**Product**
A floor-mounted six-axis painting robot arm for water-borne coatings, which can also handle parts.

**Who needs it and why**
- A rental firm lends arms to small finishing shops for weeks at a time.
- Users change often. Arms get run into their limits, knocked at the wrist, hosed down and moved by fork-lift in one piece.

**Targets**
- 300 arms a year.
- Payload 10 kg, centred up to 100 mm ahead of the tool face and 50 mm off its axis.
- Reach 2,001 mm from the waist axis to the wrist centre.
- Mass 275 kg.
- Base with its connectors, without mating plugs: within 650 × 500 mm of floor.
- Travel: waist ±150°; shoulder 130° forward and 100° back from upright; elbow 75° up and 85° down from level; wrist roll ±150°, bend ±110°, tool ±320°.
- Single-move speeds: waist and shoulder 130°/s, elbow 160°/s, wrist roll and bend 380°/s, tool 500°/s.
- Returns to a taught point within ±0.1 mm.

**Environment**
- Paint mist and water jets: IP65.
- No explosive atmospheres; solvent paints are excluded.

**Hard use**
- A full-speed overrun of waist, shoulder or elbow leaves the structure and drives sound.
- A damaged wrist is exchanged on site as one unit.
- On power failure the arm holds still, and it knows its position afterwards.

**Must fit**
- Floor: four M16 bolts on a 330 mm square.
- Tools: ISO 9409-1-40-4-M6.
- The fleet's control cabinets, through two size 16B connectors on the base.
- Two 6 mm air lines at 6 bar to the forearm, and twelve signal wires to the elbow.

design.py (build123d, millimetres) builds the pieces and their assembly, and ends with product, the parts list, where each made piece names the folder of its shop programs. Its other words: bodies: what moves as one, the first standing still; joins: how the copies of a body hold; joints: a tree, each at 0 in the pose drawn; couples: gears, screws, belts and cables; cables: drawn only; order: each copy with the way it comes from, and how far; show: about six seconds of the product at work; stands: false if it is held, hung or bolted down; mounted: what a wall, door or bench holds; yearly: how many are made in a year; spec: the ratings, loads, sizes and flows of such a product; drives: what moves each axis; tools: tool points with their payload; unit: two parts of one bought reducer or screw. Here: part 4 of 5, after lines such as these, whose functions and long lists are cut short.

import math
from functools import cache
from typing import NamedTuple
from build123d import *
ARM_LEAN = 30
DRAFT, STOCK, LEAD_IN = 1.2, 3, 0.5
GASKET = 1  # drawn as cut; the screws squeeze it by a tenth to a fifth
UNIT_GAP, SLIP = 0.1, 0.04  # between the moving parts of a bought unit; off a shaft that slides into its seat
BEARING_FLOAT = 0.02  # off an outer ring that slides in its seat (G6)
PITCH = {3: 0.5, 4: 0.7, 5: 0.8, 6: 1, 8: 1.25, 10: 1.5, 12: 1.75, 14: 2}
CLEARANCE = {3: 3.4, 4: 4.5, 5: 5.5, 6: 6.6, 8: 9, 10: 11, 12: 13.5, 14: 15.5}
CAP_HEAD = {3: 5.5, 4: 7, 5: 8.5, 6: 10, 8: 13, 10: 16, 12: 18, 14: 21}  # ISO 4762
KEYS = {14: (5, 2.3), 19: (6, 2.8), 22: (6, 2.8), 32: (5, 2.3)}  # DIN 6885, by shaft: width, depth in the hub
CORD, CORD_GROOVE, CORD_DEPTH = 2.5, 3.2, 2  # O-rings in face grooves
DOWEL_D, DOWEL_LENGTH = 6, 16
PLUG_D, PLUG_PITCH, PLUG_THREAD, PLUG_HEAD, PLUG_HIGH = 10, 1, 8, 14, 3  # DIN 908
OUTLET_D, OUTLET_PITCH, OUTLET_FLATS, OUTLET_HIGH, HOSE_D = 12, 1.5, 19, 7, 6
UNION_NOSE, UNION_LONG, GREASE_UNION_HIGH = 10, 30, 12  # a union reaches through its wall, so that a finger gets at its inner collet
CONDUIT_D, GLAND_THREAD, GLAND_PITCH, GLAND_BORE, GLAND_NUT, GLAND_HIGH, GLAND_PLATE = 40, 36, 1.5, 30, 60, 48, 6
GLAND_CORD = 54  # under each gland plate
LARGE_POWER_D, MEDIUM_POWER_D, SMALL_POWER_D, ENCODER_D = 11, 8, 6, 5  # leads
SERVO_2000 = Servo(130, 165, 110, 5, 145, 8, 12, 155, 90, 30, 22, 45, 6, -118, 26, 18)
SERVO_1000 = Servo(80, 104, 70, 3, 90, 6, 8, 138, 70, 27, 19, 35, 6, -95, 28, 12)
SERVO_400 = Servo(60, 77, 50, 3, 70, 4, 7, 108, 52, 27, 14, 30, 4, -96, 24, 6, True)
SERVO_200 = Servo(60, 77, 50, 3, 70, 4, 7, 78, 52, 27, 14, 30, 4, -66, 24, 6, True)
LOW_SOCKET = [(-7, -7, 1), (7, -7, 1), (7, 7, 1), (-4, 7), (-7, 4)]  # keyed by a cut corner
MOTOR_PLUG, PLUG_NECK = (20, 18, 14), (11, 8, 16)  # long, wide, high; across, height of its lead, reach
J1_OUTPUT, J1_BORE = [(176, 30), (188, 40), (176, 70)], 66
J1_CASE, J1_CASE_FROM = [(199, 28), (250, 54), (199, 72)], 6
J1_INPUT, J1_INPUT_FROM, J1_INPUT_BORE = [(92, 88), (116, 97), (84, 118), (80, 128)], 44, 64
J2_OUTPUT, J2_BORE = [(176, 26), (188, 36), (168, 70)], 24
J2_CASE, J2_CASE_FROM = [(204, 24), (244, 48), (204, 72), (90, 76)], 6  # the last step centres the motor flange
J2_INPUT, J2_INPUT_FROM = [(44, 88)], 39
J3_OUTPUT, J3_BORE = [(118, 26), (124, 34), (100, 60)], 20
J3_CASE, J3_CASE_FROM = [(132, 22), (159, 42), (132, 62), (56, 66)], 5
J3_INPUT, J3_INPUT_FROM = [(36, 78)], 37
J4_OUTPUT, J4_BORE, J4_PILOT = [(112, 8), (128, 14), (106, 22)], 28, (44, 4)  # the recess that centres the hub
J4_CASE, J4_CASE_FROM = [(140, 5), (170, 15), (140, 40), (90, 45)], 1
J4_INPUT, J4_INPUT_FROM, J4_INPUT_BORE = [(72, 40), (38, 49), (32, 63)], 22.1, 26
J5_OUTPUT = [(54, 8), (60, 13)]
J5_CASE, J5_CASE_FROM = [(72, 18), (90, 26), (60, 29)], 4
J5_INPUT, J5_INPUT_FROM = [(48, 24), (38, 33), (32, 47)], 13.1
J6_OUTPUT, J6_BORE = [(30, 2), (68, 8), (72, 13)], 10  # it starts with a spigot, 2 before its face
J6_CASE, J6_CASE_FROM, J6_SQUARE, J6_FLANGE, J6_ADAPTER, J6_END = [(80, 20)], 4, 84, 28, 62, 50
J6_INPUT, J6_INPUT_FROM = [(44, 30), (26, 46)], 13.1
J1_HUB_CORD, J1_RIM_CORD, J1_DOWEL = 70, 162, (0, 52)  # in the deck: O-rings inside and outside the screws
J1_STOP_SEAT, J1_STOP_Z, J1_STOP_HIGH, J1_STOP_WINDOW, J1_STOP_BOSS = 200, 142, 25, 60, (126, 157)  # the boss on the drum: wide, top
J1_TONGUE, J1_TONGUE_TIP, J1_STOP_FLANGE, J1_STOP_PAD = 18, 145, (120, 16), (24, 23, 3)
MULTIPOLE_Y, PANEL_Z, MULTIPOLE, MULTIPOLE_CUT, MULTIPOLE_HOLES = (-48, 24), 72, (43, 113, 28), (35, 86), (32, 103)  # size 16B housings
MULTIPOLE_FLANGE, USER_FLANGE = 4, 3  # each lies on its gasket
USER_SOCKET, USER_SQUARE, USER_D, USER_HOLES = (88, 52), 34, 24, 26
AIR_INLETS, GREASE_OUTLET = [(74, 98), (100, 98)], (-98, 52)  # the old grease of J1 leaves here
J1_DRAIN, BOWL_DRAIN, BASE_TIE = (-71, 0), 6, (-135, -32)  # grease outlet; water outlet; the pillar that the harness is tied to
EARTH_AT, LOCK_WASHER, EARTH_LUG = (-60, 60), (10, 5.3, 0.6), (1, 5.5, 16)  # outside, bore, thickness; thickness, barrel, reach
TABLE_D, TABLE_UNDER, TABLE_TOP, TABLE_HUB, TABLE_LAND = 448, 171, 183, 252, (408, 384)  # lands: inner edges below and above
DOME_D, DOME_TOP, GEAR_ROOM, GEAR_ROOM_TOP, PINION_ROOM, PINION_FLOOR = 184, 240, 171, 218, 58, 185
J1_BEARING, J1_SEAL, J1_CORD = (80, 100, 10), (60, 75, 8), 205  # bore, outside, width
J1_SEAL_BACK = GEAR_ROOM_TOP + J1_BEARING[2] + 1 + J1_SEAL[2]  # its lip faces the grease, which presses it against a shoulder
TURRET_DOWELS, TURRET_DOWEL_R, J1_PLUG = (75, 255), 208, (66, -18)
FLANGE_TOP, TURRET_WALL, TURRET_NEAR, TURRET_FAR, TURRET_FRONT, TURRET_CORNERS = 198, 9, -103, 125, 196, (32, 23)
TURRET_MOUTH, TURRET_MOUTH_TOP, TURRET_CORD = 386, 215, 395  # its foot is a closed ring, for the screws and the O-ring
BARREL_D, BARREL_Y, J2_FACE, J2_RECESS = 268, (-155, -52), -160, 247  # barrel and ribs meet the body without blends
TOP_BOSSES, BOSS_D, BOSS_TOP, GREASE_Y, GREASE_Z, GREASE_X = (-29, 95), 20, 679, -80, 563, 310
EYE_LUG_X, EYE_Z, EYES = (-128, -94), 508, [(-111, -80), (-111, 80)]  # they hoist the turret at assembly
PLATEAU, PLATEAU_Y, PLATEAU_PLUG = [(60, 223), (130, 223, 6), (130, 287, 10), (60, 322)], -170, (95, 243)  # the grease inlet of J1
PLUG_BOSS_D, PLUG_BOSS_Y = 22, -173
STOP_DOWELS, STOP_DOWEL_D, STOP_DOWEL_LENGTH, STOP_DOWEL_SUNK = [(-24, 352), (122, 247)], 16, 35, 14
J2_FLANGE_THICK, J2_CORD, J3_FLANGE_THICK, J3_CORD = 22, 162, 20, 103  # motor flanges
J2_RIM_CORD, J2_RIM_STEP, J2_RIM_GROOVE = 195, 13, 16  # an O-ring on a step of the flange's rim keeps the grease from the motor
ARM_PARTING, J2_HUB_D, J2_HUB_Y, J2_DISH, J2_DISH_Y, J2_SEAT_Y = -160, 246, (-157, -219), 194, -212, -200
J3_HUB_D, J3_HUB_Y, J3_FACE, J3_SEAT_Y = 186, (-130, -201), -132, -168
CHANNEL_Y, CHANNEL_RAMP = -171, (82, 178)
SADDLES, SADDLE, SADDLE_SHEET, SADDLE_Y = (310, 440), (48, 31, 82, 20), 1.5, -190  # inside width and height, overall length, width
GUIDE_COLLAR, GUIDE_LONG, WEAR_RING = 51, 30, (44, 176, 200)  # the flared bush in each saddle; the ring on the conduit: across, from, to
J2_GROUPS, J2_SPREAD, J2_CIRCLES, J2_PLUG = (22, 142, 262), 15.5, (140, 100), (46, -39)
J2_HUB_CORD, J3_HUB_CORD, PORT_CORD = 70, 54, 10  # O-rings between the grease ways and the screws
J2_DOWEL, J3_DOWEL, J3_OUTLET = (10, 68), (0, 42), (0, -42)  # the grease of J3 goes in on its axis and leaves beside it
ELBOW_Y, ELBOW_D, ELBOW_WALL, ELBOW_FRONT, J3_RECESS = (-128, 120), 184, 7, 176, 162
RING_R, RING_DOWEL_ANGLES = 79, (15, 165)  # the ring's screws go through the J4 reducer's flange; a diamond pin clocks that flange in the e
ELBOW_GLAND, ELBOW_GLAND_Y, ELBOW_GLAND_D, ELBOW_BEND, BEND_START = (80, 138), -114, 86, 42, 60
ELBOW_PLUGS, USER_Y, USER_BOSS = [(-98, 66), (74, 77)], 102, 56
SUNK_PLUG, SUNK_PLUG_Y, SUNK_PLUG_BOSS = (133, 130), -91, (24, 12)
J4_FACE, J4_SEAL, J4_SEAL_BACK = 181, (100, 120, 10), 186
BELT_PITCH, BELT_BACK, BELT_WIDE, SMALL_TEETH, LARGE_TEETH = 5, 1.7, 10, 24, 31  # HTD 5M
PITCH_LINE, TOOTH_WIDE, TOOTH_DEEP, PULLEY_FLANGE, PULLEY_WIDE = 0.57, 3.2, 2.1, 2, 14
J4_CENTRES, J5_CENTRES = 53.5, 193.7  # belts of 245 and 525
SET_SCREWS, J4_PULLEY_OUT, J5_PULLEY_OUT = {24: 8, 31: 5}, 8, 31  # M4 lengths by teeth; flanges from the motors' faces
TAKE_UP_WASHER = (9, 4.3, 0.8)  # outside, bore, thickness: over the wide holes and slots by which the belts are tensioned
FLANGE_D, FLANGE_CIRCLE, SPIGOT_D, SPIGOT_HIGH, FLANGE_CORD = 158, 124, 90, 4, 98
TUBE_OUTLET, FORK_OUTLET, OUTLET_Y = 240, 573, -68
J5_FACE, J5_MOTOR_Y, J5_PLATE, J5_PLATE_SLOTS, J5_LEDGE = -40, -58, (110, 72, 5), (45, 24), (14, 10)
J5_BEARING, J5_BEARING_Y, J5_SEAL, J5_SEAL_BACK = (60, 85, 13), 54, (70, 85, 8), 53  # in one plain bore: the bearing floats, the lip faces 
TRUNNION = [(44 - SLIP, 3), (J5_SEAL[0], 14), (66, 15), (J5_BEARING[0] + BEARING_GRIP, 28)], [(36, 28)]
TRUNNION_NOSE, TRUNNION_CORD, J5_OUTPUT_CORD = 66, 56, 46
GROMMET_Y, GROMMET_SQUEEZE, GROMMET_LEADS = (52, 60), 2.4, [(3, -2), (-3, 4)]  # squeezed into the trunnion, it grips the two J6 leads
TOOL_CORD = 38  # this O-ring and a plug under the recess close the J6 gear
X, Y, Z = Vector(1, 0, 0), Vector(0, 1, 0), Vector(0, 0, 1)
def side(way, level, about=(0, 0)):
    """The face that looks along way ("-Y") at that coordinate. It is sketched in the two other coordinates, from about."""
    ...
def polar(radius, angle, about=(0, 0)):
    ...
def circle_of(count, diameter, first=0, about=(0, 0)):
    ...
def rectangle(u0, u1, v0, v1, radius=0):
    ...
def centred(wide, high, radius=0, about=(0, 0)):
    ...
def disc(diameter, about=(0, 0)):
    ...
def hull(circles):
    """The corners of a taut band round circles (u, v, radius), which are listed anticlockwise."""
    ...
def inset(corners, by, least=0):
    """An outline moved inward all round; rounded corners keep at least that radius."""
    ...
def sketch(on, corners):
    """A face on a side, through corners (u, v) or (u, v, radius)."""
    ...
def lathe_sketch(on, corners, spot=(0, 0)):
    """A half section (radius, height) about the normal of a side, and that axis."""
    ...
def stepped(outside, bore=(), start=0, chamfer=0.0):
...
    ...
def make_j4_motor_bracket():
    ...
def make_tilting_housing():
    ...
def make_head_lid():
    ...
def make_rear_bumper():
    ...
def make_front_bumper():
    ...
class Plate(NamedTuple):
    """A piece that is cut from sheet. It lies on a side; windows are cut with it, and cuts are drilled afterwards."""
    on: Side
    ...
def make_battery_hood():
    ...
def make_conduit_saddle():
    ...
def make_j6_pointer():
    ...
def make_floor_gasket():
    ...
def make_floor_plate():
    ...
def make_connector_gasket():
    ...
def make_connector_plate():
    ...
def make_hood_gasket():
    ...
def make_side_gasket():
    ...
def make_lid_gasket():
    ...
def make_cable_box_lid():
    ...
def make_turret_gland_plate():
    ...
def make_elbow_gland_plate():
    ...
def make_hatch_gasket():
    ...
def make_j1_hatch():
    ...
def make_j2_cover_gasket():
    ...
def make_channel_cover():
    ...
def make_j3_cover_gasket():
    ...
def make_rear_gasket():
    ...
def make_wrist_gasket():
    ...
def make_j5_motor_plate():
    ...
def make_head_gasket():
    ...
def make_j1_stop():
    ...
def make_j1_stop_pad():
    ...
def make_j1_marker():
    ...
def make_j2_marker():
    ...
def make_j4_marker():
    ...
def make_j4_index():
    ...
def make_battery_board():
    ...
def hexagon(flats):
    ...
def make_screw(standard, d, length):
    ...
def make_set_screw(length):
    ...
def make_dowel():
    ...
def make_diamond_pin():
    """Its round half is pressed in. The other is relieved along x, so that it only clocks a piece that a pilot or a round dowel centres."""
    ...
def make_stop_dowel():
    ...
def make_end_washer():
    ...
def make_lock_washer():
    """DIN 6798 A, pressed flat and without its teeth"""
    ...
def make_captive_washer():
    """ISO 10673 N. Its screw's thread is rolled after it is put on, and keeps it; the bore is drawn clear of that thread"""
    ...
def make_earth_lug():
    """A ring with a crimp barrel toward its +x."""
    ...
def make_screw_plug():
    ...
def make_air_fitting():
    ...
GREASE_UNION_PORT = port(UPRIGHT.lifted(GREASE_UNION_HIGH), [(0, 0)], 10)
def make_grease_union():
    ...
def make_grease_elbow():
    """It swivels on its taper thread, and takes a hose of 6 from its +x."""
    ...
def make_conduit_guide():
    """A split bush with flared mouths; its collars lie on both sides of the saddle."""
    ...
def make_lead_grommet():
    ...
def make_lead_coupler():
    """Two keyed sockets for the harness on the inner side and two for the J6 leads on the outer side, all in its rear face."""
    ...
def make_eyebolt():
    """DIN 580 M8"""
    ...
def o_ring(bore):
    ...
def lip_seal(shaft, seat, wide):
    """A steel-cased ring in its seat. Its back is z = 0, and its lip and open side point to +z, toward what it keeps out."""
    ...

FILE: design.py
def bearing_ring(inner, bore, outside, wide, play=0):
    """The row of balls is drawn as a ridge on the inner ring, which runs in the outer ring's raceway."""
    split, balls, edge = bore + 0.36 * (outside - bore), bore + 0.7 * (outside - bore), wide / 4
    track = [(split, edge), (balls, wide - edge), (split, wide)]
    return turned(stepped(*((track, [(bore, wide)]) if inner else ([(outside - play, wide)], grown(track)[:2] + [(split + 2 * UNIT_GAP, wide)])), chamfer=0.3))


def gland_nut():
    with BuildPart() as nut:
        revolve(*lathe_sketch(UPRIGHT, [(GLAND_BORE / 2, -8), (GLAND_THREAD / 2, -8), (GLAND_THREAD / 2, 0), (GLAND_NUT / 2, 0), (GLAND_NUT / 2, 30, 20),
                                        (GLAND_NUT / 2 - 4, GLAND_HIGH, 3), (GLAND_BORE / 2, GLAND_HIGH)]))
        machine([outside(UPRIGHT.lifted(32), hexagon(GLAND_NUT - 5), 32, 10)])
    return nut.part


def make_conduit_gland():
    with BuildPart() as gland:
        add(gland_nut())
        machine([sink(UPRIGHT.lifted(GLAND_HIGH), [(0, 0)], CONDUIT_D + 1, 30)])
    return gland.part


def make_conduit_elbow():
    """A gland with a right-angle bend toward its +x."""
    with BuildPart() as elbow:
        add(gland_nut())
        revolve(*lathe_sketch(UPRIGHT, rectangle(GLAND_BORE / 2, CONDUIT_D / 2 + 2, GLAND_HIGH, BEND_START)))
        mouth = UPRIGHT.lifted(BEND_START)
        revolve(sketch(mouth, disc(CONDUIT_D + 2)).cut(sketch(mouth, disc(GLAND_BORE))), Axis((ELBOW_BEND, 0, BEND_START), Y), 90)
    return elbow.part


def make_multipole():
    wide, high, deep = MULTIPOLE
    with BuildPart() as housing:
        extrude(sketch(UPRIGHT, centred(wide, high, 4)), MULTIPOLE_FLANGE)
        extrude(sketch(UPRIGHT, centred(wide, high - 20, 5)), deep)
        extrude(sketch(UPRIGHT.flipped(), centred(MULTIPOLE_CUT[0] - 2, MULTIPOLE_CUT[1] - 2, 2)), 16 + GASKET)
        extrude(sketch(UPRIGHT.lifted(12), rectangle(wide / 2 - 1, wide / 2 + 14, -24, 24, 5)), 6)
        machine([pocket(UPRIGHT.lifted(deep), centred(wide - 7, high - 27, 3), 10), sink(UPRIGHT.lifted(MULTIPOLE_FLANGE), [c[:2] for c in centred(*MULTIPOLE_HOLES)], CLEARANCE[4], MULTIPOLE_FLANGE)])
    return housing.part


def make_user_socket():
    with BuildPart() as socket:
        extrude(sketch(UPRIGHT, centred(USER_SQUARE, USER_SQUARE, 4)), USER_FLANGE)
        revolve(*lathe_sketch(UPRIGHT, stepped([(USER_D - 1, 0), (USER_D + 1, 18)], start=-14 - GASKET)))
        machine([sink(UPRIGHT.lifted(18), [(0, 0)], USER_D - 4, 10), sink(UPRIGHT.lifted(USER_FLANGE), [c[:2] for c in centred(USER_HOLES, USER_HOLES)], CLEARANCE[3], USER_FLANGE)])
    return socket.part


def make_multipole_gasket():
    return Plate(UPRIGHT, centred(*MULTIPOLE[:2], 4), GASKET, [centred(*MULTIPOLE_CUT, 2)] + [disc(CLEARANCE[4], c[:2]) for c in centred(*MULTIPOLE_HOLES)]).part()


def make_socket_gasket():
    return Plate(UPRIGHT, centred(USER_SQUARE, USER_SQUARE, 4), GASKET, [disc(USER_D)] + [disc(CLEARANCE[3], c[:2]) for c in centred(USER_HOLES, USER_HOLES)]).part()


def belt(centres):
    """The large pulley is at the origin, the small one along x. The belt lies on their tips, without its teeth"""
    band = hull([(0, 0, pulley_tips(LARGE_TEETH) / 2 + 0.01), (centres, 0, pulley_tips(SMALL_TEETH) / 2 + 0.01)])
    return Plate(UPRIGHT, inset(band, -BELT_BACK), BELT_WIDE, [band]).part()


def sockets(servo):
    """Where the power lead and the encoder lead end, on the motor's +x side."""
    high, across = PLUG_NECK[1:] if servo.low_sockets else (servo.socket_high, 0)
    return [Vector(servo.square / 2 + high, across, servo.socket_z - k * servo.socket_step) for k in (0, 1)]


def plug_seat(servo, socket):
    return side("+X", servo.square / 2).place(0, sockets(servo)[socket].Z)


def make_motor_plug():
    """It is pushed over a low socket, and its lead leaves to its +x. Its latch is left out"""
    (long, wide, high), (neck, lead_z, reach) = MOTOR_PLUG, PLUG_NECK
    mouth = side("+X", reach, (0, lead_z))
    with BuildPart() as plug:
        extrude(sketch(UPRIGHT, centred(long, wide, 2)), high)
        extrude(sketch(mouth, disc(neck)), long / 2 - reach)
        machine([pocket(UPRIGHT.lifted(SERVO_200.socket_high), LOW_SOCKET, SERVO_200.socket_high), sink(mouth, [(0, 0)], SMALL_POWER_D, 5)])
    return plug.part


def rotor_steps(servo, gap):
    return [(0.45 * servo.square + 2 * gap, -20 + gap), (servo.shaft + 8 + 2 * gap, servo.pilot_high + 1)], 16 - servo.body - gap


def servo_case(servo):
    square, screws = centred(servo.square, servo.square), circle_of(4, servo.circle, 45)
    steps, start = rotor_steps(servo, UNIT_GAP)
    with BuildPart() as case:
        extrude(sketch(UPRIGHT.flipped(), square) & sketch(UPRIGHT.flipped(), disc(servo.corners)), servo.body)
        machine([sink(UPRIGHT.lifted(-servo.flange), screws, CAP_HEAD[servo.screw] + 4, servo.body), sink(UPRIGHT, screws, CLEARANCE[servo.screw], servo.flange)])
        revolve(*lathe_sketch(UPRIGHT, stepped([(servo.cap_d, -servo.flange), (servo.pilot - SLIP, servo.pilot_high)], start=-servo.body - servo.cap, chamfer=LEAD_IN)))
        revolve(*lathe_sketch(UPRIGHT, stepped(steps, start=start)), mode=Mode.SUBTRACT)
        for point in sockets(servo):
            if servo.low_sockets:
                add(prism(side("+X", servo.square / 2, (0, point.Z)), LOW_SOCKET, servo.socket_high, (servo.square - servo.cap_d) / 2 + 2))
            else:
                extrude(sketch(side("+X", servo.square / 2), disc(0.5 * servo.socket_step + 3, (0, point.Z))), servo.socket_high)
    return case.part


def shaft_key(shaft, start, end):
    wide, deep = KEYS[shaft]
    return prism(side("+X", shaft / 2 - 2), rectangle(SLIP / 2 - wide / 2, wide / 2 - SLIP / 2, start, end, wide / 2 - 0.1), deep + 1.7)


def end_thread(servo):
    return tap(UPRIGHT.lifted(servo.shaft_length), [(0, 0)], servo.end_screw, 14)


def servo_rotor(servo):
    """Rotor and shaft with its key; a hub stops on the shoulder."""
    steps, start = rotor_steps(servo, 0)
    with BuildPart() as rotor:
        revolve(*lathe_sketch(UPRIGHT, stepped(steps + [(servo.shaft - SLIP / 2, servo.shaft_length - 0.2)], start=start, chamfer=0.3)))
        add(shaft_key(servo.shaft, servo.pilot_high + 4, servo.shaft_length - 2))
        machine([end_thread(servo)])
    return rotor.part


def grown(steps, by=UNIT_GAP):
    """The bore that a stepped part turns in."""
    return [(d + 2 * by, z + (by if k + 1 == len(steps) or steps[k + 1][0] < d else -by)) for k, (d, z) in enumerate(steps)]


def seated(steps, *seats):
    """Takes the clearance off those steps of a bought part that slide into a seat."""
    return [(d - SLIP * (k in seats), z) for k, (d, z) in enumerate(steps)]


def reducer_part(steps, start, bore, inner_parts, cuts):
    """One of a reducer's three parts: its outside, less the room of the parts that turn in it."""
    with BuildPart() as part:
        revolve(*lathe_sketch(UPRIGHT, stepped(steps, [(bore, steps[-1][1])] if bore else (), start, 0.3)))
        for inner, inner_start in inner_parts:
            revolve(*lathe_sketch(UPRIGHT, stepped(grown(inner), start=inner_start - UNIT_GAP)), mode=Mode.SUBTRACT)
        machine(cuts)
    return part.part


def keyed_bore(servo, top, floor):
    """An input's seat for the motor shaft, with the hole of its end screw."""
    wide, deep = KEYS[servo.shaft]
    mouth = UPRIGHT.lifted(top)
    return [sink(mouth, [(0, 0)], servo.shaft, top - floor), pocket(mouth, rectangle(0, servo.shaft / 2 + deep, -wide / 2, wide / 2), top - floor),
            sink(mouth, [(0, 0)], CLEARANCE[servo.end_screw], top)]


def dowel_hole(screws, spot):
    return sink(screws.on, [spot], DOWEL_D + SLIP, DOWEL_LENGTH / 2 + 2)


# the tapped and plain holes of each reducer part, in its own frame
J1_OUTPUT_HOLES = within(J1_DRIVE, [J1_OUTPUT_SCREWS.tapped(), sink(J1_OUTPUT_SCREWS.on, [J1_DRAIN], 6, J1_OUTPUT[2][1]), dowel_hole(J1_OUTPUT_SCREWS, J1_DOWEL)])
J1_CASE_HOLES = within(J1_DRIVE, [J1_CASE_SCREWS.holes()])
J1_INPUT_HOLES = within(J1_DRIVE, [GEAR_SCREWS.tapped(J1_INPUT[1][1] - J1_INPUT[0][1])])
J2_ON_ARM, J3_ON_ARM_END = side("+Y", J2_FACE).place(), side("+Y", J3_FACE).place(*J3_ON_ARM)

J2_OUTPUT_HOLES = within(J2_ON_ARM, [J2_OUTPUT_SCREWS.tapped(), sink(J2_OUTPUT_SCREWS.on, [J2_PLUG], 6, J2_OUTPUT[2][1]), dowel_hole(J2_OUTPUT_SCREWS, J2_DOWEL)])
J2_CASE_HOLES = within(J2_DRIVE, [J2_CASE_SCREWS.holes(), J2_FLANGE_SCREWS.tapped()])
J3_OUTPUT_HOLES = within(J3_ON_ARM_END, [J3_OUTPUT_SCREWS.tapped(), sink(J3_OUTPUT_SCREWS.on, [J3_OUTLET], 6, J3_OUTPUT[2][1]), dowel_hole(J3_OUTPUT_SCREWS, J3_DOWEL)])
J3_CASE_HOLES = within(J3_DRIVE, [J3_CASE_SCREWS.holes(), J3_FLANGE_SCREWS.tapped()])
J4_ON_FOREARM, J5_ON_HEAD = side("-X", J4_FACE).place(), side("-Y", J5_FACE).place()
J4_OUTPUT_HOLES = within(J4_ON_FOREARM, [HUB_SCREWS.tapped(), bore(HUB_SCREWS.on, J4_PILOT[0], J4_PILOT[1] + 0.5), dowel_hole(HUB_SCREWS, HUB_DOWEL)])
J4_CASE_HOLES = within(J4_DRIVE, [sink(RING_SCREWS.on.flipped(), spots, d, J4_FLANGE_THICK) for spots, d in ((circle_of(12, 2 * RING_R), CLEARANCE[RING_SCREWS.d]), (RING_DOWELS, DOWEL_D + SLIP))]
                       + [J4_BRACKET_SCREWS.tapped()])
J5_OUTPUT_HOLES = within(J5_ON_HEAD, [J5_OUTPUT_SCREWS.tapped()])
J5_CASE_HOLES = within(J5_DRIVE, [J5_CASE_SCREWS.holes()])
J6_OUTPUT_HOLES = within(J6_DRIVE, [TOOL_SCREWS.tapped()])
J6_CASE_HOLES = within(J6_DRIVE, [J6_CASE_SCREWS.holes(), J6_MOTOR_SCREWS.tapped()])


def make_j1_reducer_output():
    return reducer_part(seated(J1_OUTPUT, 0), 0, J1_BORE, [(J1_INPUT, J1_INPUT_FROM)], J1_OUTPUT_HOLES)


def make_j1_reducer_case():
    return reducer_part(seated(J1_CASE, 2), J1_CASE_FROM, J1_OUTPUT[2][0] + 2 * UNIT_GAP, [(J1_OUTPUT, 0)], J1_CASE_HOLES)


def make_j1_reducer_input():
    return reducer_part(J1_INPUT, J1_INPUT_FROM, J1_INPUT_BORE, [], J1_INPUT_HOLES)


def make_j2_reducer_output():
    return reducer_part(seated(J2_OUTPUT, 0), 0, J2_BORE, [(J2_INPUT, J2_INPUT_FROM)], J2_OUTPUT_HOLES)


def make_j2_reducer_case():
    return reducer_part(seated(J2_CASE, 2, 3), J2_CASE_FROM, J2_INPUT[0][0] + 2, [(J2_OUTPUT, 0)], J2_CASE_HOLES)


def make_j2_reducer_input():
    return reducer_part(J2_INPUT, J2_INPUT_FROM, 0, [], keyed_bore(SERVO_2000, J2_INPUT[0][1], J2_INPUT_FROM + J2_END_SCREW.grip))


def make_j3_reducer_output():
    return reducer_part(seated(J3_OUTPUT, 0), 0, J3_BORE, [(J3_INPUT, J3_INPUT_FROM)], J3_OUTPUT_HOLES)


def make_j3_reducer_case():
    return reducer_part(seated(J3_CASE, 2, 3), J3_CASE_FROM, J3_INPUT[0][0] + 2, [(J3_OUTPUT, 0)], J3_CASE_HOLES)


def make_j3_reducer_input():
    return reducer_part(J3_INPUT, J3_INPUT_FROM, 0, [], keyed_bore(SERVO_1000, J3_INPUT[0][1], J3_INPUT_FROM + J3_END_SCREW.grip))


def keyed_input(steps, start, bore):
    """A wave generator with a keyed shaft for its pulley."""
    with BuildPart() as shaft:
        add(reducer_part(steps[:2] + [(steps[2][0] - SLIP / 2, steps[2][1])], start, bore, [], []))
        add(shaft_key(steps[2][0], steps[1][1] + 1, steps[1][1] + PULLEY_WIDE - 1))
    return shaft.part


def make_j4_reducer_output():
    return reducer_part(J4_OUTPUT, 0, J4_BORE, [], J4_OUTPUT_HOLES)


def make_j4_reducer_case():
    return reducer_part(seated(J4_CASE, 0, 1), J4_CASE_FROM, 0, [(J4_OUTPUT, 0), (J4_INPUT, J4_INPUT_FROM)], J4_CASE_HOLES)


def make_j4_reducer_input():
    return keyed_input(J4_INPUT, J4_INPUT_FROM, J4_INPUT_BORE)


def make_j5_reducer_output():
    return reducer_part(seated(J5_OUTPUT, 0), 0, 0, [], J5_OUTPUT_HOLES)


def make_j5_reducer_case():
    return reducer_part(seated(J5_CASE, 0), J5_CASE_FROM, 0, [(J5_OUTPUT, 0), (J5_INPUT, J5_INPUT_FROM)], J5_CASE_HOLES)


def make_j5_reducer_input():
    return keyed_input(J5_INPUT, J5_INPUT_FROM, 0)


def make_j6_reducer_output():
    return reducer_part(seated(J6_OUTPUT, 0), 0, J6_BORE, [], J6_OUTPUT_HOLES)


def make_j6_reducer_case():
    """A round case on a square flange, with the motor's adapter behind it."""
    back = UPRIGHT.lifted(J6_END)
    with BuildPart() as case:
        revolve(*lathe_sketch(UPRIGHT, stepped(J6_CASE, start=J6_CASE_FROM, chamfer=0.8)))
        extrude(sketch(UPRIGHT.lifted(J6_CASE[0][1]), centred(J6_SQUARE, J6_SQUARE, 8)), J6_FLANGE - J6_CASE[0][1])
        extrude(sketch(UPRIGHT.lifted(J6_FLANGE), centred(J6_ADAPTER, J6_ADAPTER, 10)), J6_END - J6_FLANGE)
        chamfer(case.edges().group_by(Axis.Z)[-1], 2 * LEAD_IN)
        for inner, start in ((J6_OUTPUT, 0), (J6_INPUT, J6_INPUT_FROM)):
            revolve(*lathe_sketch(UPRIGHT, stepped(grown(inner), start=start - UNIT_GAP)), mode=Mode.SUBTRACT)
        machine([bore(back, SERVO_200.pilot, SERVO_200.pilot_high + 1), *J6_CASE_HOLES])
    return case.part


def make_j6_reducer_input():
    return reducer_part(J6_INPUT, J6_INPUT_FROM, 0, [], keyed_bore(SERVO_200, J6_INPUT[1][1], J6_END - SERVO_200.shaft_length))


# ================================================================ the robot as it stands
J4_LARGE, J4_SMALL = ELBOW * J4_DRIVE * Pos(0, 0, J4_INPUT[1][1]), ELBOW * J4_MOTOR * Pos(0, 0, J4_PULLEY_OUT)
J5_LARGE, J5_SMALL = FOREARM * J5_DRIVE * Pos(0, 0, J5_INPUT[1][1]), FOREARM * J5_MOTOR * Pos(0, 0, J5_PULLEY_OUT) * Rot(180, 0, 0)
BELT_OVER = (PULLEY_WIDE + PULLEY_FLANGE - BELT_WIDE) / 2
SET_SCREW_PLACES = {teeth: [place * pulley_set_screw(teeth).place(high=shaft / 2 - SLIP / 4 + SET_SCREWS[teeth] - pulley_tips(teeth) / 2 + TOOTH_DEEP) for place in places]
                    for teeth, shaft, places in ((SMALL_TEETH, SERVO_400.shaft, (J4_SMALL, J5_SMALL)), (LARGE_TEETH, J4_INPUT[2][0], (J4_LARGE, J5_LARGE)))}
DOWELS = [UPRIGHT.place(*polar(TURRET_DOWEL_R, TURRET_DOWELS[1]), TABLE_TOP - DOWEL_LENGTH / 2),
          *(FOREARM * screws.on.place(*FLANGE_DOWEL[0], -DOWEL_LENGTH / 2) for screws in (TUBE_SCREWS, FORK_SCREWS))]
# each stands half out of a joint face, with its reliefs on the line to the middle of that face
DIAMOND_PINS = [LINKS[link] * Plane(on.at(*spot, -DOWEL_LENGTH / 2), on.at(*spot) - on.origin, on.out).location for link, on, spot in (
    ("turret", UPRIGHT.lifted(TABLE_TOP), polar(TURRET_DOWEL_R, TURRET_DOWELS[0])),
    ("elbow", RING_SCREWS.on, RING_DOWELS[0]), ("elbow", RING_SCREWS.on.lifted(J4_FLANGE_THICK).flipped(), RING_DOWELS[1]),
    *((screws.link, screws.on.flipped(), spot) for screws, spot in ((J1_OUTPUT_SCREWS, J1_DOWEL), (J2_OUTPUT_SCREWS, J2_DOWEL), (J3_OUTPUT_SCREWS, J3_DOWEL), (HUB_SCREWS, HUB_DOWEL))))]
PLUGS = [PANEL_FACE.place(*GREASE_OUTLET, GREASE_UNION_HIGH),  # J1 grease out
         side("+X", GREASE_X).place(GREASE_Y, GREASE_Z),  # J2 grease in
         side("-Y", PLUG_BOSS_Y).place(*PLATEAU_PLUG),  # J1 grease in
         ARM * side("-Y", J2_DISH_Y + 1).place(*J2_PLUG),  # J2 grease out
         ARM * J3_OUTPUT_SCREWS.seat.place(),  # J3 grease in
         *(ELBOW * side("-Y", ELBOW_Y[0] + 3).place(*spot) for spot in ELBOW_PLUGS),
         ARM * J3_OUTPUT_SCREWS.seat.place(*J3_OUTLET),  # J3 grease out
         ELBOW * side("-Y", SUNK_PLUG_Y).place(*SUNK_PLUG),
         HEAD * TOOL * TOOL_PORT.place()]
# on the gear room of J1, in the turret's wall behind the inlet, and under the deck
GREASE_ELBOWS = [side("+Z", DOME_TOP).place(*J1_PLUG), side("+Y", TURRET_NEAR + TURRET_WALL - 0.5).place(*PLATEAU_PLUG), J1_SLEEVE_SCREWS.on.place(*J1_DRAIN, turn=135)]
CAPTIVE_WASHERS = [place * Pos(0, 0, -TAKE_UP_WASHER[2]) for screws in TAKE_UPS for place in screws.places()]
EARTH_LUG_AT = INNER_EARTH_SCREW.on.place(*EARTH_AT, LOCK_WASHER[2], turn=160)
CONDUIT_Y = CHANNEL_Y - GUIDE_COLLAR / 2 - 0.5
FITTINGS = [*(PANEL_FACE.place(*spot) for spot in AIR_INLETS), *(FOREARM * side("-Y", OUTLET_Y).place(x) for x in (TUBE_OUTLET, FORK_OUTLET))]
TURRET_GLAND, ELBOW_FITTING = GLAND_SCREWS.seat.place(), ELBOW * ELBOW_GLAND_SCREWS.seat.place(turn=-86 - ARM_LEAN)
MULTIPOLES, USER_SOCKETS = [PANEL_FACE.place(y, PANEL_Z) for y in MULTIPOLE_Y], [PANEL_FACE.place(*USER_SOCKET), ELBOW * ELBOW_USER_SCREWS.on.place()]
J1_STOP_PADS = [side(way, x).place(J1_TONGUE_TIP + 2 + J1_STOP_PAD[0] / 2, J1_STOP_Z) for way, x in (("+X", J1_TONGUE / 2), ("-X", -J1_TONGUE / 2))]
MOTOR_PLUGS = [place * plug_seat(servo, k) for place, servo in ((ELBOW * J4_MOTOR, SERVO_400), (FOREARM * J5_MOTOR, SERVO_200), (HEAD * J6_MOTOR, SERVO_200)) for k in (0, 1)]
FAR_SIDE = FOREARM * Rot(180, 0, 0)


def screws_of(name):
    return [place * make_screw(s.standard, s.d, s.length) for s in SCREW_SETS if s.name == name for place in s.places()]


def copies(piece, places):
    return [place * piece for place in places]


def in_groove(screws, cord, spot=(0, 0)):
    """An O-ring in the joint face of the piece that these screws draw down."""
    return LINKS[screws.link] * screws.on.place(*spot, CORD_DEPTH / 2) * o_ring(cord)


if __name__ == "__main__":
    assembly = Compound(children=[
        make_base(),  # Base-1
        make_floor_gasket(),  # Floor gasket-1
        make_floor_plate(),  # Floor plate-1
        make_connector_gasket(),  # Connector gasket-1
        make_connector_plate(),  # Connector plate-1
        *copies(make_multipole_gasket(), MULTIPOLES),  # Multipole gasket
        *copies(make_multipole(), [place * Pos(0, 0, GASKET) for place in MULTIPOLES]),  # Multipole connector
        *copies(make_socket_gasket(), USER_SOCKETS),  # Socket gasket
        *copies(make_user_socket(), [place * Pos(0, 0, GASKET) for place in USER_SOCKETS]),  # User socket
        BOARD_SCREWS.on.place() * make_battery_board(),  # Battery board-1
        make_hood_gasket(),  # Hood gasket-1
        make_battery_hood(),  # Battery hood-1
        make_j1_marker(),  # J1 marker-1
        make_j1_stop(),  # J1 stop-1
        *copies(make_j1_stop_pad(), J1_STOP_PADS),  # J1 stop pad
        J1_SLEEVE_AT * make_j1_cable_sleeve(),  # J1 cable sleeve-1
        PANEL_FACE.place(*GREASE_OUTLET) * make_grease_union(),  # Grease union-1
        *copies(make_grease_elbow(), GREASE_ELBOWS),  # Grease elbow
        INNER_EARTH_SCREW.on.place(*EARTH_AT) * make_lock_washer(),  # Toothed lock washer-1
        EARTH_LUG_AT * make_earth_lug(),  # Earth lug-1
        in_groove(J1_OUTPUT_SCREWS, J1_HUB_CORD),  # J1 hub O-ring-1
        in_groove(J1_OUTPUT_SCREWS, J1_RIM_CORD),  # J1 rim O-ring-1
        in_groove(J1_OUTPUT_SCREWS, PORT_CORD, J1_DRAIN),  # J1 port O-ring-1
        J1_DRIVE * make_j1_reducer_output(),  # J1 reducer output-1
        J1_DRIVE * make_j1_reducer_case(),  # J1 reducer case-1
        J1_DRIVE * make_j1_reducer_input(),  # J1 reducer input-1
        J1_GEAR * make_j1_centre_gear(),  # J1 centre gear-1
        Pos(0, 0, GEAR_ROOM_TOP) * bearing_ring(True, *J1_BEARING),  # J1 bearing inner-1
        Pos(0, 0, GEAR_ROOM_TOP) * bearing_ring(False, *J1_BEARING),  # J1 bearing outer-1
        side("-Z", J1_SEAL_BACK).place() * lip_seal(*J1_SEAL),  # J1 lip seal-1
        Pos(0, 0, J1_SEAT + CORD_DEPTH / 2) * o_ring(J1_CORD),  # J1 O-ring-1
        make_turntable(),  # Turntable-1
        *copies(servo_case(SERVO_2000), [J1_MOTOR, J2_MOTOR]),  # Motor 2 kW case
        *copies(servo_rotor(SERVO_2000), [J1_ROTOR, J2_MOTOR]),  # Motor 2 kW rotor
        J1_PINION * make_j1_pinion(),  # J1 pinion-1
        PINION_SCREW.on.place() * make_end_washer(),  # End washer-1
        Pos(0, 0, TABLE_TOP - CORD_DEPTH / 2) * o_ring(TURRET_CORD),  # Turret O-ring-1
        make_turret(),  # Turret-1
        *copies(make_eyebolt(), [Pos(*spot, EYE_Z - 1) for spot in EYES]),  # Eyebolt
        *copies(make_stop_dowel(), [SIDE_SCREWS.on.place(*spot, -STOP_DOWEL_SUNK) for spot in STOP_DOWELS]),  # Stop dowel
        make_side_gasket(),  # Side gasket-1
        make_side_cover(),  # Side cover-1
        make_lid_gasket(),  # Lid gasket-1
        make_cable_box_lid(),  # Cable box lid-1
        *copies(o_ring(GLAND_CORD), [GLAND_SEAT.place(high=-CORD_DEPTH / 2), ELBOW * ELBOW_GLAND_SCREWS.on.place(high=-CORD_DEPTH / 2)]),  # Gland O-ring
        make_turret_gland_plate(),  # Turret gland plate-1
        TURRET_GLAND * make_conduit_gland(),  # Conduit gland-1
        make_rear_bumper(),  # Rear bumper-1
        make_front_bumper(),  # Front bumper-1
        make_hatch_gasket(),  # Hatch gasket-1
        make_j1_hatch(),  # J1 hatch-1
        make_j2_cover_gasket(),  # J2 cover gasket-1
        make_j2_motor_cover(),  # J2 motor cover-1
        J2_MOTOR_FLANGE * make_j2_motor_flange(),  # J2 motor flange-1
        J2_MOTOR_FLANGE * Pos(0, 0, CORD_DEPTH / 2) * o_ring(J2_CORD),  # J2 flange O-ring-1
        J2_MOTOR_FLANGE * Pos(0, 0, J2_RIM_GROOVE + CORD_GROOVE / 2) * o_ring(J2_RIM_CORD),  # J2 rim O-ring-1
        J2_DRIVE * make_j2_reducer_case(),  # J2 reducer case-1
        J2_DRIVE * make_j2_reducer_input(),  # J2 reducer input-1
        ARM * J2_ON_ARM * make_j2_reducer_output(),  # J2 reducer output-1
        in_groove(J2_OUTPUT_SCREWS, J2_HUB_CORD),  # J2 hub O-ring-1
        in_groove(J2_OUTPUT_SCREWS, PORT_CORD, J2_PLUG),  # J2 port O-ring-1
        in_groove(J3_OUTPUT_SCREWS, J3_HUB_CORD),  # J3 hub O-ring-1
        in_groove(J3_OUTPUT_SCREWS, PORT_CORD, J3_OUTLET),  # J3 port O-ring-1
        ARM * make_lower_arm(),  # Lower arm-1
        ARM * make_channel_cover(),  # Channel cover-1
        *copies(make_conduit_saddle(), [ARM * SADDLE_SCREWS.on.place(0, z) for z in SADDLES]),  # Conduit saddle
        *copies(make_conduit_guide(), [ARM * Pos(0, CONDUIT_Y, z) for z in SADDLES]),  # Conduit guide
        ARM * make_j2_marker(),  # J2 marker-1
        ARM * J3_ON_ARM_END * make_j3_reducer_output(),  # J3 reducer output-1
        ELBOW * J3_DRIVE * make_j3_reducer_case(),  # J3 reducer case-1
        ELBOW * J3_DRIVE * make_j3_reducer_input(),  # J3 reducer input-1
        ELBOW * J3_MOTOR_FLANGE * make_j3_motor_flange(),  # J3 motor flange-1
        ELBOW * J3_MOTOR_FLANGE * Pos(0, 0, CORD_DEPTH / 2) * o_ring(J3_CORD),  # J3 flange O-ring-1
        ELBOW * J3_MOTOR * servo_case(SERVO_1000),  # Motor 1 kW case-1
        ELBOW * J3_MOTOR * servo_rotor(SERVO_1000),  # Motor 1 kW rotor-1
        ELBOW * make_elbow_housing(),  # Elbow housing-1
        ELBOW * make_j3_cover_gasket(),  # J3 cover gasket-1
        ELBOW * make_j3_motor_cover(),  # J3 motor cover-1
        ELBOW * make_rear_gasket(),  # Rear gasket-1
        ELBOW * REAR_LEAN * make_elbow_rear_cover(),  # Elbow rear cover-1
        ELBOW * make_elbow_gland_plate(),  # Elbow gland plate-1

        ELBOW_FITTING * make_conduit_elbow(),  # Conduit elbow-1
        ELBOW * make_j4_ring(),  # J4 ring-1
        ELBOW * make_j4_marker(),  # J4 marker-1
        ELBOW * side("+X", J4_SEAL_BACK).place(*J4_AXIS) * lip_seal(*J4_SEAL),  # J4 lip seal-1
        ELBOW * J4_DRIVE * make_j4_reducer_case(),  # J4 reducer case-1
        ELBOW * J4_DRIVE * make_j4_reducer_input(),  # J4 reducer input-1
        FOREARM * J4_ON_FOREARM * make_j4_reducer_output(),  # J4 reducer output-1
        ELBOW * make_j4_motor_bracket(),  # J4 motor bracket-1
        ELBOW * J4_MOTOR * servo_case(SERVO_400),  # Motor 400 W case-1
        ELBOW * J4_MOTOR * servo_rotor(SERVO_400),  # Motor 400 W rotor-1
        *copies(make_motor_pulley(), [J4_SMALL, J5_SMALL]),  # Motor pulley
        *copies(make_reducer_pulley(), [J4_LARGE, J5_LARGE]),  # Reducer pulley
        *copies(make_set_screw(SET_SCREWS[SMALL_TEETH]), SET_SCREW_PLACES[SMALL_TEETH]),  # Long set screw
        *copies(make_set_screw(SET_SCREWS[LARGE_TEETH]), SET_SCREW_PLACES[LARGE_TEETH]),  # Short set screw
        J4_LARGE * Pos(0, 0, BELT_OVER) * Rot(0, 0, 90) * belt(J4_CENTRES),  # J4 belt-1
        FOREARM * J4_HUB * make_j4_hub(),  # J4 hub-1
        FOREARM * make_j4_index(),  # J4 index-1
        FOREARM * J4_SLEEVE_AT * make_j4_cable_sleeve(),  # J4 cable sleeve-1
        *copies(o_ring(FLANGE_CORD), [FOREARM * screws.on.place(high=-CORD_DEPTH / 2) for screws in (TUBE_SCREWS, FORK_SCREWS)]),  # Tube O-ring
        FOREARM * make_extension_tube(),  # Extension tube-1
        FOREARM * make_wrist_fork(),  # Wrist fork-1
        *copies(make_wrist_gasket(), [FOREARM, FAR_SIDE]),  # Wrist gasket
        *copies(make_wrist_cover(), [FOREARM, FAR_SIDE]),  # Wrist cover
        FOREARM * make_j5_motor_plate(),  # J5 motor plate-1
        *copies(servo_case(SERVO_200), [FOREARM * J5_MOTOR, HEAD * J6_MOTOR]),  # Motor 200 W case
        *copies(servo_rotor(SERVO_200), [FOREARM * J5_MOTOR, HEAD * J6_MOTOR]),  # Motor 200 W rotor
        *copies(make_motor_plug(), MOTOR_PLUGS),  # Motor plug
        J5_LARGE * Pos(0, 0, BELT_OVER) * Rot(0, 0, 180) * belt(J5_CENTRES),  # J5 belt-1
        FOREARM * J5_DRIVE * make_j5_reducer_case(),  # J5 reducer case-1
        FOREARM * J5_DRIVE * make_j5_reducer_input(),  # J5 reducer input-1
        HEAD * J5_ON_HEAD * make_j5_reducer_output(),  # J5 reducer output-1
        HEAD * side("+Y", J5_BEARING_Y).place() * bearing_ring(True, *J5_BEARING),  # J5 bearing inner-1
        HEAD * side("+Y", J5_BEARING_Y).place() * bearing_ring(False, *J5_BEARING, BEARING_FLOAT),  # J5 bearing outer-1
        HEAD * side("-Y", J5_SEAL_BACK).place() * lip_seal(*J5_SEAL),  # J5 lip seal-1
        HEAD * J5_TRUNNION * make_j5_trunnion(),  # J5 trunnion-1
        in_groove(TRUNNION_SCREWS, TRUNNION_CORD),  # Trunnion O-ring-1
        in_groove(J5_OUTPUT_SCREWS, J5_OUTPUT_CORD),  # J5 output O-ring-1
        HEAD * side("+Y", GROMMET_Y[0]).place() * make_lead_grommet(),  # Lead grommet-1
        FOREARM * make_lead_coupler(),  # Lead coupler-1
        HEAD * make_tilting_housing(),  # Tilting housing-1
        HEAD * make_head_gasket(),  # Head gasket-1
        HEAD * make_head_lid(),  # Head lid-1
        HEAD * make_j6_pointer(),  # J6 pointer-1
        HEAD * J6_DRIVE * make_j6_reducer_case(),  # J6 reducer case-1
        HEAD * J6_DRIVE * make_j6_reducer_input(),  # J6 reducer input-1
        HEAD * J6_DRIVE * make_j6_reducer_output(),  # J6 reducer output-1
        HEAD * TOOL * make_tool_flange(),  # Tool flange-1
        in_groove(TOOL_SCREWS, TOOL_CORD),  # Tool O-ring-1
        *copies(make_dowel(), DOWELS),  # Dowel
        *copies(make_diamond_pin(), DIAMOND_PINS),  # Diamond pin
        *copies(make_screw_plug(), PLUGS),  # Screw plug
        *copies(make_air_fitting(), FITTINGS),  # Air fitting
        *copies(make_captive_washer(), CAPTIVE_WASHERS),  # Captive washer
        *screws_of("Screw M3x8"),  # Screw M3x8
        *screws_of("Screw M3x12"),  # Screw M3x12
        *screws_of("Screw M3x30"),  # Screw M3x30
        *screws_of("Screw M4x8"),  # Screw M4x8
        *screws_of("Screw M4x10"),  # Screw M4x10
        *screws_of("Screw M4x12"),  # Screw M4x12
        *screws_of("Screw M4x16"),  # Screw M4x16
        *screws_of("Screw M4x20"),  # Screw M4x20
        *screws_of("Screw M4x35"),  # Screw M4x35
        *screws_of("Screw M5x8"),  # Screw M5x8
        *screws_of("Screw M5x12"),  # Screw M5x12
        *screws_of("Screw M5x16"),  # Screw M5x16
        *screws_of("Screw M5x20"),  # Screw M5x20
        *screws_of("Screw M6x12"),  # Screw M6x12
        *screws_of("Screw M6x16"),  # Screw M6x16
        *screws_of("Screw M6x20"),  # Screw M6x20
        *screws_of("Screw M6x25"),  # Screw M6x25
        *screws_of("Screw M6x35"),  # Screw M6x35
        *screws_of("Screw M6x50"),  # Screw M6x50
        *screws_of("Screw M8x20"),  # Screw M8x20
        *screws_of("Screw M8x25"),  # Screw M8x25
        *screws_of("Screw M8x40"),  # Screw M8x40
        *screws_of("Screw M10x40"),  # Screw M10x40
        *screws_of("Screw M12x25"),  # Screw M12x25
        *screws_of("Screw M12x35"),  # Screw M12x35
        *screws_of("Screw M12x60"),  # Screw M12x60
        *screws_of("Screw M14x55"),  # Screw M14x55
        *screws_of("Button screw M5x10"),  # Button screw M5x10
    ])


# ================================================================ product
ORANGE, IRON, CAST_ALUMINIUM, RUBBER = "#e65c30 paint", "ductile iron", "aluminium A356", "rubber NBR"
SHEET_STEEL, PLATE_ALUMINIUM, BAR_ALUMINIUM = "steel DC01", "aluminium 5052-H32", "aluminium 6061-T6"
BLACK, DARK = "#38393b plastic", "#4a4c4f paint"


def point(place, *where):
    return [round(v, 3) for v in (place * Pos(*where)).position]


def way(place, *direction):
    return [round(v, 5) for v in (place * Pos(*direction)).position - place.position]


def threads(cuts):
    return [{"male": False, "d": cut.size, "pitch": cut.pitch, "from": list(cut.on.at(*spot)), "to": list(cut.on.at(*spot, -cut.depth))}
            for cut in cuts if cut.kind == "tap" for spot in cut.spots]


def made(name, material, finish):
    return {name: {"folder": name.lower().replace(" ", "_"), "material": material, "finish": finish}}


def bought(name, sold_as, grams, finish="steel", material="steel", cuts=(), male=None):
    listed = threads(cuts) + ([{"male": True, "d": male[0], "pitch": male[1], "from": [0, 0, 0], "to": [0, 0, -male[2]]}] if male else [])
    return {name: {"bought": sold_as, "grams": grams, "finish": finish, "material": material, **({"threads": listed} if listed else {})}}


def motor(name, servo, rating, grams, in_grease=False):
    sold_as = f"AC servo motor {rating}, {servo.square} flange, with {'shaft seal, ' * in_grease}24 V brake and absolute encoder"
    return {**bought(f"{name} case", sold_as, round(0.75 * grams), "black paint"), **bought(f"{name} rotor", sold_as, round(0.25 * grams), cuts=[end_thread(servo)])}


def reducer(axis, sold_as, grams, cuts, finish="steel"):
    return {name: piece for part, mass, part_cuts in zip(("case", "output", "input"), grams, cuts)
            for name, piece in bought(f"{axis} reducer {part}", sold_as, mass, finish, cuts=part_cuts).items()}


def one(*names):
    return [name if name.rpartition("-")[2].isdigit() else f"{name}-1" for name in names]


def names_of(screws):
    before = sum(len(s.spots) for s in SCREW_SETS[:[s is screws for s in SCREW_SETS].index(True)] if s.name == screws.name)
    return [f"{screws.name}-{before + k + 1}" for k in range(len(screws.spots))]


def washers_of(screws):
    before = sum(len(s.spots) for s in TAKE_UPS[:TAKE_UPS.index(screws)])
    return [f"Captive washer-{before + k + 1}" for k in range(len(screws.spots))]


def body(link, *names):
    return one(*names) + [name for screws in SCREW_SETS if screws.link == link for name in names_of(screws)]


def put(*names, by=None, travel=40):
    """One step of assembly: by is the way from which the pieces come."""
    return {"put": [name if name[0] == "@" else one(name)[0] for name in names], **({"from": by, "travel": travel} if by else {})}


def tighten(screws, travel=0):
    names = [f"@{name} with washer" if screws in TAKE_UPS else name for name in names_of(screws)]
    return {"put": names, "from": way(LINKS[screws.link], *screws.on.out), "travel": travel or screws.length + 2}


def tighten_from_aside(screws):
    """Screws under an overhang come in toward the middle of their circle, and then along their axes."""
    link, out = LINKS[screws.link], screws.on.out * (screws.length + 2)
    return [{"put": [name], "path": [way(link, *out), way(link, *(screws.on.at(*spot) - screws.on.origin))]} for name, spot in zip(names_of(screws), screws.spots)]


def cover(screws, *names, travel=40, aside=False):
    """Pieces that are laid on one after the other, and the screws that hold them."""
    return [put(name, by=way(LINKS[screws.link], *screws.on.out), travel=travel) for name in names] + (tighten_from_aside(screws) if aside else [tighten(screws)])


def group(name, *steps):
    return {"group": name, "steps": list(steps)}


def with_washers(screws):
    """Each of these screws comes with its washer on it."""
    tip = way(LINKS[screws.link], *-screws.on.out)
    return [group(f"{name} with washer", put(name), put(washer, by=tip)) for name, washer in zip(names_of(screws), washers_of(screws))]


def unit(axis):
    return put(*(f"{axis} reducer {part}" for part in ("case", "output", "input")))


def servo(name, copy=1, **how):
    return put(f"{name} case-{copy}", f"{name} rotor-{copy}", **how)


def pulley_on(name, screw, place, set_place, by):
    return [put(name, by=way(place, 0, 0, by)), put(screw, by=way(set_place, 0, 0, 1), travel=14)]


def hinge(name, on, moves, place, axis, limits=None):
    return {"name": name, "type": "hinge", "on": on, "moves": moves, "at": point(place, 0, 0, 0), "axis": way(place, *axis), **({"range": limits} if limits else {})}


UP, DOWN, NEAR, FAR, AHEAD, BEHIND = [0, 0, 1], [0, 0, -1], [0, -1, 0], [0, 1, 0], way(FOREARM, 1, 0, 0), way(FOREARM, -1, 0, 0)

PIECES = [
    *(made(name, IRON, ORANGE) for name in ("Base", "Turntable", "Turret", "Lower arm")),
    *(made(name, CAST_ALUMINIUM, ORANGE) for name in ("Side cover", "J2 motor cover", "Elbow housing", "Elbow rear cover", "J3 motor cover", "Extension tube", "Wrist fork", "Wrist cover")),
    *(made(name, PLATE_ALUMINIUM, ORANGE) for name in ("Cable box lid", "Turret gland plate", "Elbow gland plate", "J1 hatch", "Channel cover")),
    *(made(name, SHEET_STEEL, ORANGE) for name in ("Floor plate", "Battery hood")),
    *(made(name, BAR_ALUMINIUM, ORANGE) for name in ("J4 ring", "Tilting housing", "Head lid")),
    *(made(name, BAR_ALUMINIUM, "aluminium") for name in ("J2 motor flange", "J3 motor flange", "J4 motor bracket", "Motor pulley", "Reducer pulley", "J4 cable sleeve")),
    *(made(f"{name} gasket", RUBBER, "black rubber") for name in ("Floor", "Connector", "Hood", "Side", "Lid", "Hatch", "J2 cover", "J3 cover", "Rear", "Wrist", "Head")),
    *(made(name, "case-hardening steel 16MnCr5", "steel") for name in ("J1 centre gear", "J1 pinion")),
    made("J1 cable sleeve", "steel C45", "steel"), made("J5 trunnion", "steel C45", "nickel"),
    *(made(name, "TPU", BLACK) for name in ("Rear bumper", "Front bumper")),
    *(made(name, PLATE_ALUMINIUM, DARK) for name in ("J2 marker", "J4 marker", "J4 index")), made("J6 pointer", "mild steel S235", DARK),
    made("J1 marker", PLATE_ALUMINIUM, "aluminium"), made("J4 hub", "steel C45", ORANGE), made("Tool flange", "steel C45", "nickel"),
    made("Connector plate", "mild steel S235", DARK), made("J5 motor plate", "mild steel S235", "zinc steel"), made("Conduit saddle", SHEET_STEEL, "zinc steel"),
    made("J1 stop", "structural steel S355", "zinc steel"), made("J1 stop pad", RUBBER, "black rubber"), made("Battery board", "FR4", "green plastic"),
    motor("Motor 2 kW", SERVO_2000, "2 kW 9.55 N m, 2000 rpm rated and 4000 at most", 9500, in_grease=True), motor("Motor 1 kW", SERVO_1000, "1 kW 3.18 N m, 3000 rpm rated and 5000 at most", 4000, in_grease=True),
    motor("Motor 400 W", SERVO_400, "400 W 1.27 N m, 3000 rpm rated and 6000 at most", 1700), motor("Motor 200 W", SERVO_200, "200 W 0.64 N m, 3000 rpm rated and 6000 at most", 1300),
    reducer("J1", "hollow cycloidal reducer, case 250, 980 N m, 36.75:1", (6600, 10700, 2200), (J1_CASE_HOLES, J1_OUTPUT_HOLES, J1_INPUT_HOLES)),
    reducer("J2", "cycloidal reducer, case 244, 1078 N m, 121:1", (6400, 10600, 450), (J2_CASE_HOLES, J2_OUTPUT_HOLES, ())),
    reducer("J3", "cycloidal reducer, case 159, 412 N m, 141:1", (2500, 3600, 250), (J3_CASE_HOLES, J3_OUTPUT_HOLES, ())),
    reducer("J4", "flat hollow strain wave reducer size 40, 50:1, output bearing for 849 N m", (2700, 1600, 800), (J4_CASE_HOLES, J4_OUTPUT_HOLES, ())),
    reducer("J5", "strain wave reducer size 20, 50:1", (430, 220, 200), (J5_CASE_HOLES, J5_OUTPUT_HOLES, ())),
    reducer("J6", "strain wave reducer size 20 with motor adapter, 50:1", (520, 300, 160), (J6_CASE_HOLES, J6_OUTPUT_HOLES, ()), "#b4b6b8 paint"),
    *(bought(f"{axis} bearing {ring}", f"ball bearing {number}-2RS", grams) for axis, number, masses in (("J1", 6816, (55, 95)), ("J5", 6912, (70, 120))) for ring, grams in zip(("inner", "outer"), masses)),
    *(bought(f"{axis} lip seal", "radial shaft seal {}x{}x{} FKM".format(*sizes), grams, "black rubber", "rubber FKM") for axis, sizes, grams in (("J1", J1_SEAL, 22), ("J4", J4_SEAL, 55), ("J5", J5_SEAL, 25))),
    *({f"{name} O-ring": {"bought": f"ORING {cord}x{CORD}"}} for name, cord in (
        ("J1", J1_CORD), ("J1 hub", J1_HUB_CORD), ("J1 rim", J1_RIM_CORD), ("J1 port", PORT_CORD), ("Turret", TURRET_CORD), ("Gland", GLAND_CORD),
        ("J2 flange", J2_CORD), ("J2 rim", J2_RIM_CORD), ("J2 hub", J2_HUB_CORD), ("J2 port", PORT_CORD), ("J3 flange", J3_CORD), ("J3 hub", J3_HUB_CORD), ("J3 port", PORT_CORD),
        ("Tube", FLANGE_CORD), ("J5 output", J5_OUTPUT_CORD), ("Trunnion", TRUNNION_CORD), ("Tool", TOOL_CORD))),
    bought("J4 belt", "toothed belt HTD 245-5M-10", 10, "black rubber", "rubber CR"), bought("J5 belt", "toothed belt HTD 525-5M-10", 21, "black rubber", "rubber CR"),
    bought("Multipole connector", "modular bulkhead connector size 16B, 250 V, 6 poles 40 A, 36 poles 10 A and earth, keyed", 340, DARK, "aluminium"),
    bought("User socket", "round flange socket, 12 poles, keyed", 40, "nickel", "brass"),
    bought("Multipole gasket", "flange gasket for connector housing size 16B", 3, "black rubber", RUBBER), bought("Socket gasket", "flange gasket for round socket", 1, "black rubber", RUBBER),
    bought("Conduit gland", "conduit gland M36x1.5 for conduit 40", 85, BLACK, "PA6", male=(GLAND_THREAD, GLAND_PITCH, 8)),
    bought("Conduit elbow", "right-angle conduit gland M36x1.5 for conduit 40", 150, BLACK, "PA6", male=(GLAND_THREAD, GLAND_PITCH, 8)),
    bought("Eyebolt", "eyebolt DIN 580 M8", 55, "stainless steel", male=(8, PITCH[8], 13)),
    bought("Screw plug", "screw plug DIN 908 M10x1", 8, "stainless steel", male=(PLUG_D, PLUG_PITCH, PLUG_THREAD)),
    bought("Air fitting", f"bulkhead push-in union M12x1.5 for hose {HOSE_D}", 28, "nickel", "brass", male=(OUTLET_D, OUTLET_PITCH, PLUG_THREAD)),
    bought("Grease union", f"bulkhead grease union M12x1.5, port M10x1, for hose {HOSE_D}", 34, "nickel", "brass", GREASE_UNION_PORT, (OUTLET_D, OUTLET_PITCH, PLUG_THREAD)),
    bought("Grease elbow", f"swivel push-in grease elbow M10x1 taper for hose {HOSE_D}", 22, "nickel", "brass", male=(PLUG_D, PLUG_PITCH, PLUG_THREAD)),
    bought("Conduit guide", f"split sliding insert for conduit {CONDUIT_D}", 14, BLACK, "PA6"),
    bought("Lead grommet", f"split sealing grommet {TRUNNION[1][0][0]} for leads of {SMALL_POWER_D} and {ENCODER_D}", 9, "black rubber", RUBBER),
    bought("Motor plug", f"angled servo plug for {SERVO_200.square} flange motors, 250 V, 6 poles 9 A or 7 poles 3 A, keyed", 8, BLACK, "PA6"),
    bought("Lead coupler", "keyed coupler for servo leads, 250 V, 6 poles 9 A and 9 poles 3 A, with a mounting tab", 25, BLACK, "PA6"),
    bought("Earth lug", "earth ring terminal DIN 46234 5-6", 2, "tin", "copper"), bought("Toothed lock washer", "toothed lock washer DIN 6798 A 5.3", 0.3, "zinc steel"),
    bought("End washer", "shaft end washer 6.6x28x2", 9), {"Dowel": {"bought": f"ISO2338 {DOWEL_D}x{DOWEL_LENGTH}"}},
    bought("Captive washer", "washer ISO 10673 N 4, 9x0.8, captive on its screw (ISO 10644)", 0.3, "zinc steel"),
    bought("Diamond pin", f"straight diamond locating pin {DOWEL_D}x{DOWEL_LENGTH}, shank m6, head g6", 3),
    {"Stop dowel": {"bought": f"ISO2338 {STOP_DOWEL_D}x{STOP_DOWEL_LENGTH}"}},
    {"Long set screw": {"bought": f"ISO4026 M4x{SET_SCREWS[SMALL_TEETH]}"}}, {"Short set screw": {"bought": f"ISO4026 M4x{SET_SCREWS[LARGE_TEETH]}"}},
    *({s.name: {"bought": f"{s.standard} M{s.d}x{s.length}", "finish": "zinc steel"}} for s in SCREW_SETS)]

# Screws are class 12.9 on the reducers and the stops, and 8.8 elsewhere. Screws, plugs and fittings get a threadlocker, which also seals those that pass through a wall.
# The reducers' cases, the motors' faces on J1, J2, J3 and J6, the J4 ring, the J4 hub and the flange of the J1 sleeve are laid in liquid gasket. Neither is drawn
ORDER = [
    # the waist is built on a stand, so that the screws under it can be reached
    group("J1 reducer", unit("J1"), *cover(GEAR_SCREWS, "J1 centre gear"), put("J1 bearing inner", "J1 bearing outer", by=UP)),
    group("J1 motor", servo("Motor 2 kW"), put("J1 pinion", by=DOWN, travel=50), *cover(PINION_SCREW, "End washer")),
    group("turret", put("Turret"), put("Grease elbow-2", by=FAR, travel=12), put("Eyebolt-1", "Eyebolt-2", by=UP)),
    group("turntable", put("Turntable"), put("Turret O-ring", "Grease elbow-1", "Diamond pin-1", "Dowel-1", by=UP), put("J1 lip seal", "J1 O-ring", by=DOWN, travel=110),
          *cover(J1_CASE_SCREWS, "@J1 reducer", travel=110), *cover(J1_MOTOR_SCREWS, "@J1 motor", travel=70), put("@turret", by=UP, travel=300), tighten(TURRET_SCREWS)),
    group("connector plate", put("Connector plate"), put("Multipole gasket-1", "Multipole gasket-2", "Socket gasket", by=[-1, 0, 0]),
          put("Multipole connector-1", "Multipole connector-2", "User socket", "Air fitting-1", "Air fitting-2", "Grease union", by=[-1, 0, 0]),
          put("Screw plug-1", by=[-1, 0, 0]), tighten(MULTIPOLE_SCREWS), tighten(USER_SCREWS)),
    group("waist", put("Base"), *cover(J1_MARK_SCREWS, "J1 marker"), tighten(EARTH_SCREWS), put("J1 hub O-ring", "J1 rim O-ring", "J1 port O-ring", "Diamond pin-4", by=UP, travel=80),
          put("@turntable", by=UP, travel=130), tighten(J1_OUTPUT_SCREWS), *cover(J1_SLEEVE_SCREWS, "J1 cable sleeve", travel=260), put("Grease elbow-3", by=DOWN),
          *cover(INNER_EARTH_SCREW, "Toothed lock washer", "Earth lug"), *cover(FLOOR_SCREWS, "Floor gasket", "Floor plate")),
    group("J1 stop", put("J1 stop"), put("J1 stop pad-1", by=[1, 0, 0]), put("J1 stop pad-2", by=[-1, 0, 0])),
    put("@waist"), *cover(J1_STOP_SCREWS, "@J1 stop", travel=70),
    # shoulder
    group("J2 drive", unit("J2"), *cover(J2_FLANGE_SCREWS, "J2 flange O-ring", "J2 motor flange"), put("J2 rim O-ring", by=FAR),
          servo("Motor 2 kW", 2, by=FAR, travel=60), tighten(J2_MOTOR_SCREWS), tighten(J2_END_SCREW, 62)),
    *cover(J2_CASE_SCREWS, "@J2 drive", travel=320), put("Screw plug-2", by=[1, 0, 0]),
    put("Stop dowel-1", "Stop dowel-2", by=NEAR), *cover(SIDE_SCREWS, "Side gasket", "Side cover", travel=60), tighten(INNER_SIDE_SCREWS), tighten(STOP_SCREWS), put("Screw plug-3", by=NEAR),
    *cover(GLAND_SCREWS, "Gland O-ring", "Turret gland plate", travel=15), put("Conduit gland", by=list(GLAND_SEAT.out), travel=15),
    *cover(REAR_BUMPER_SCREWS, "Rear bumper"), *cover(FRONT_BUMPER_SCREWS, "Front bumper"),
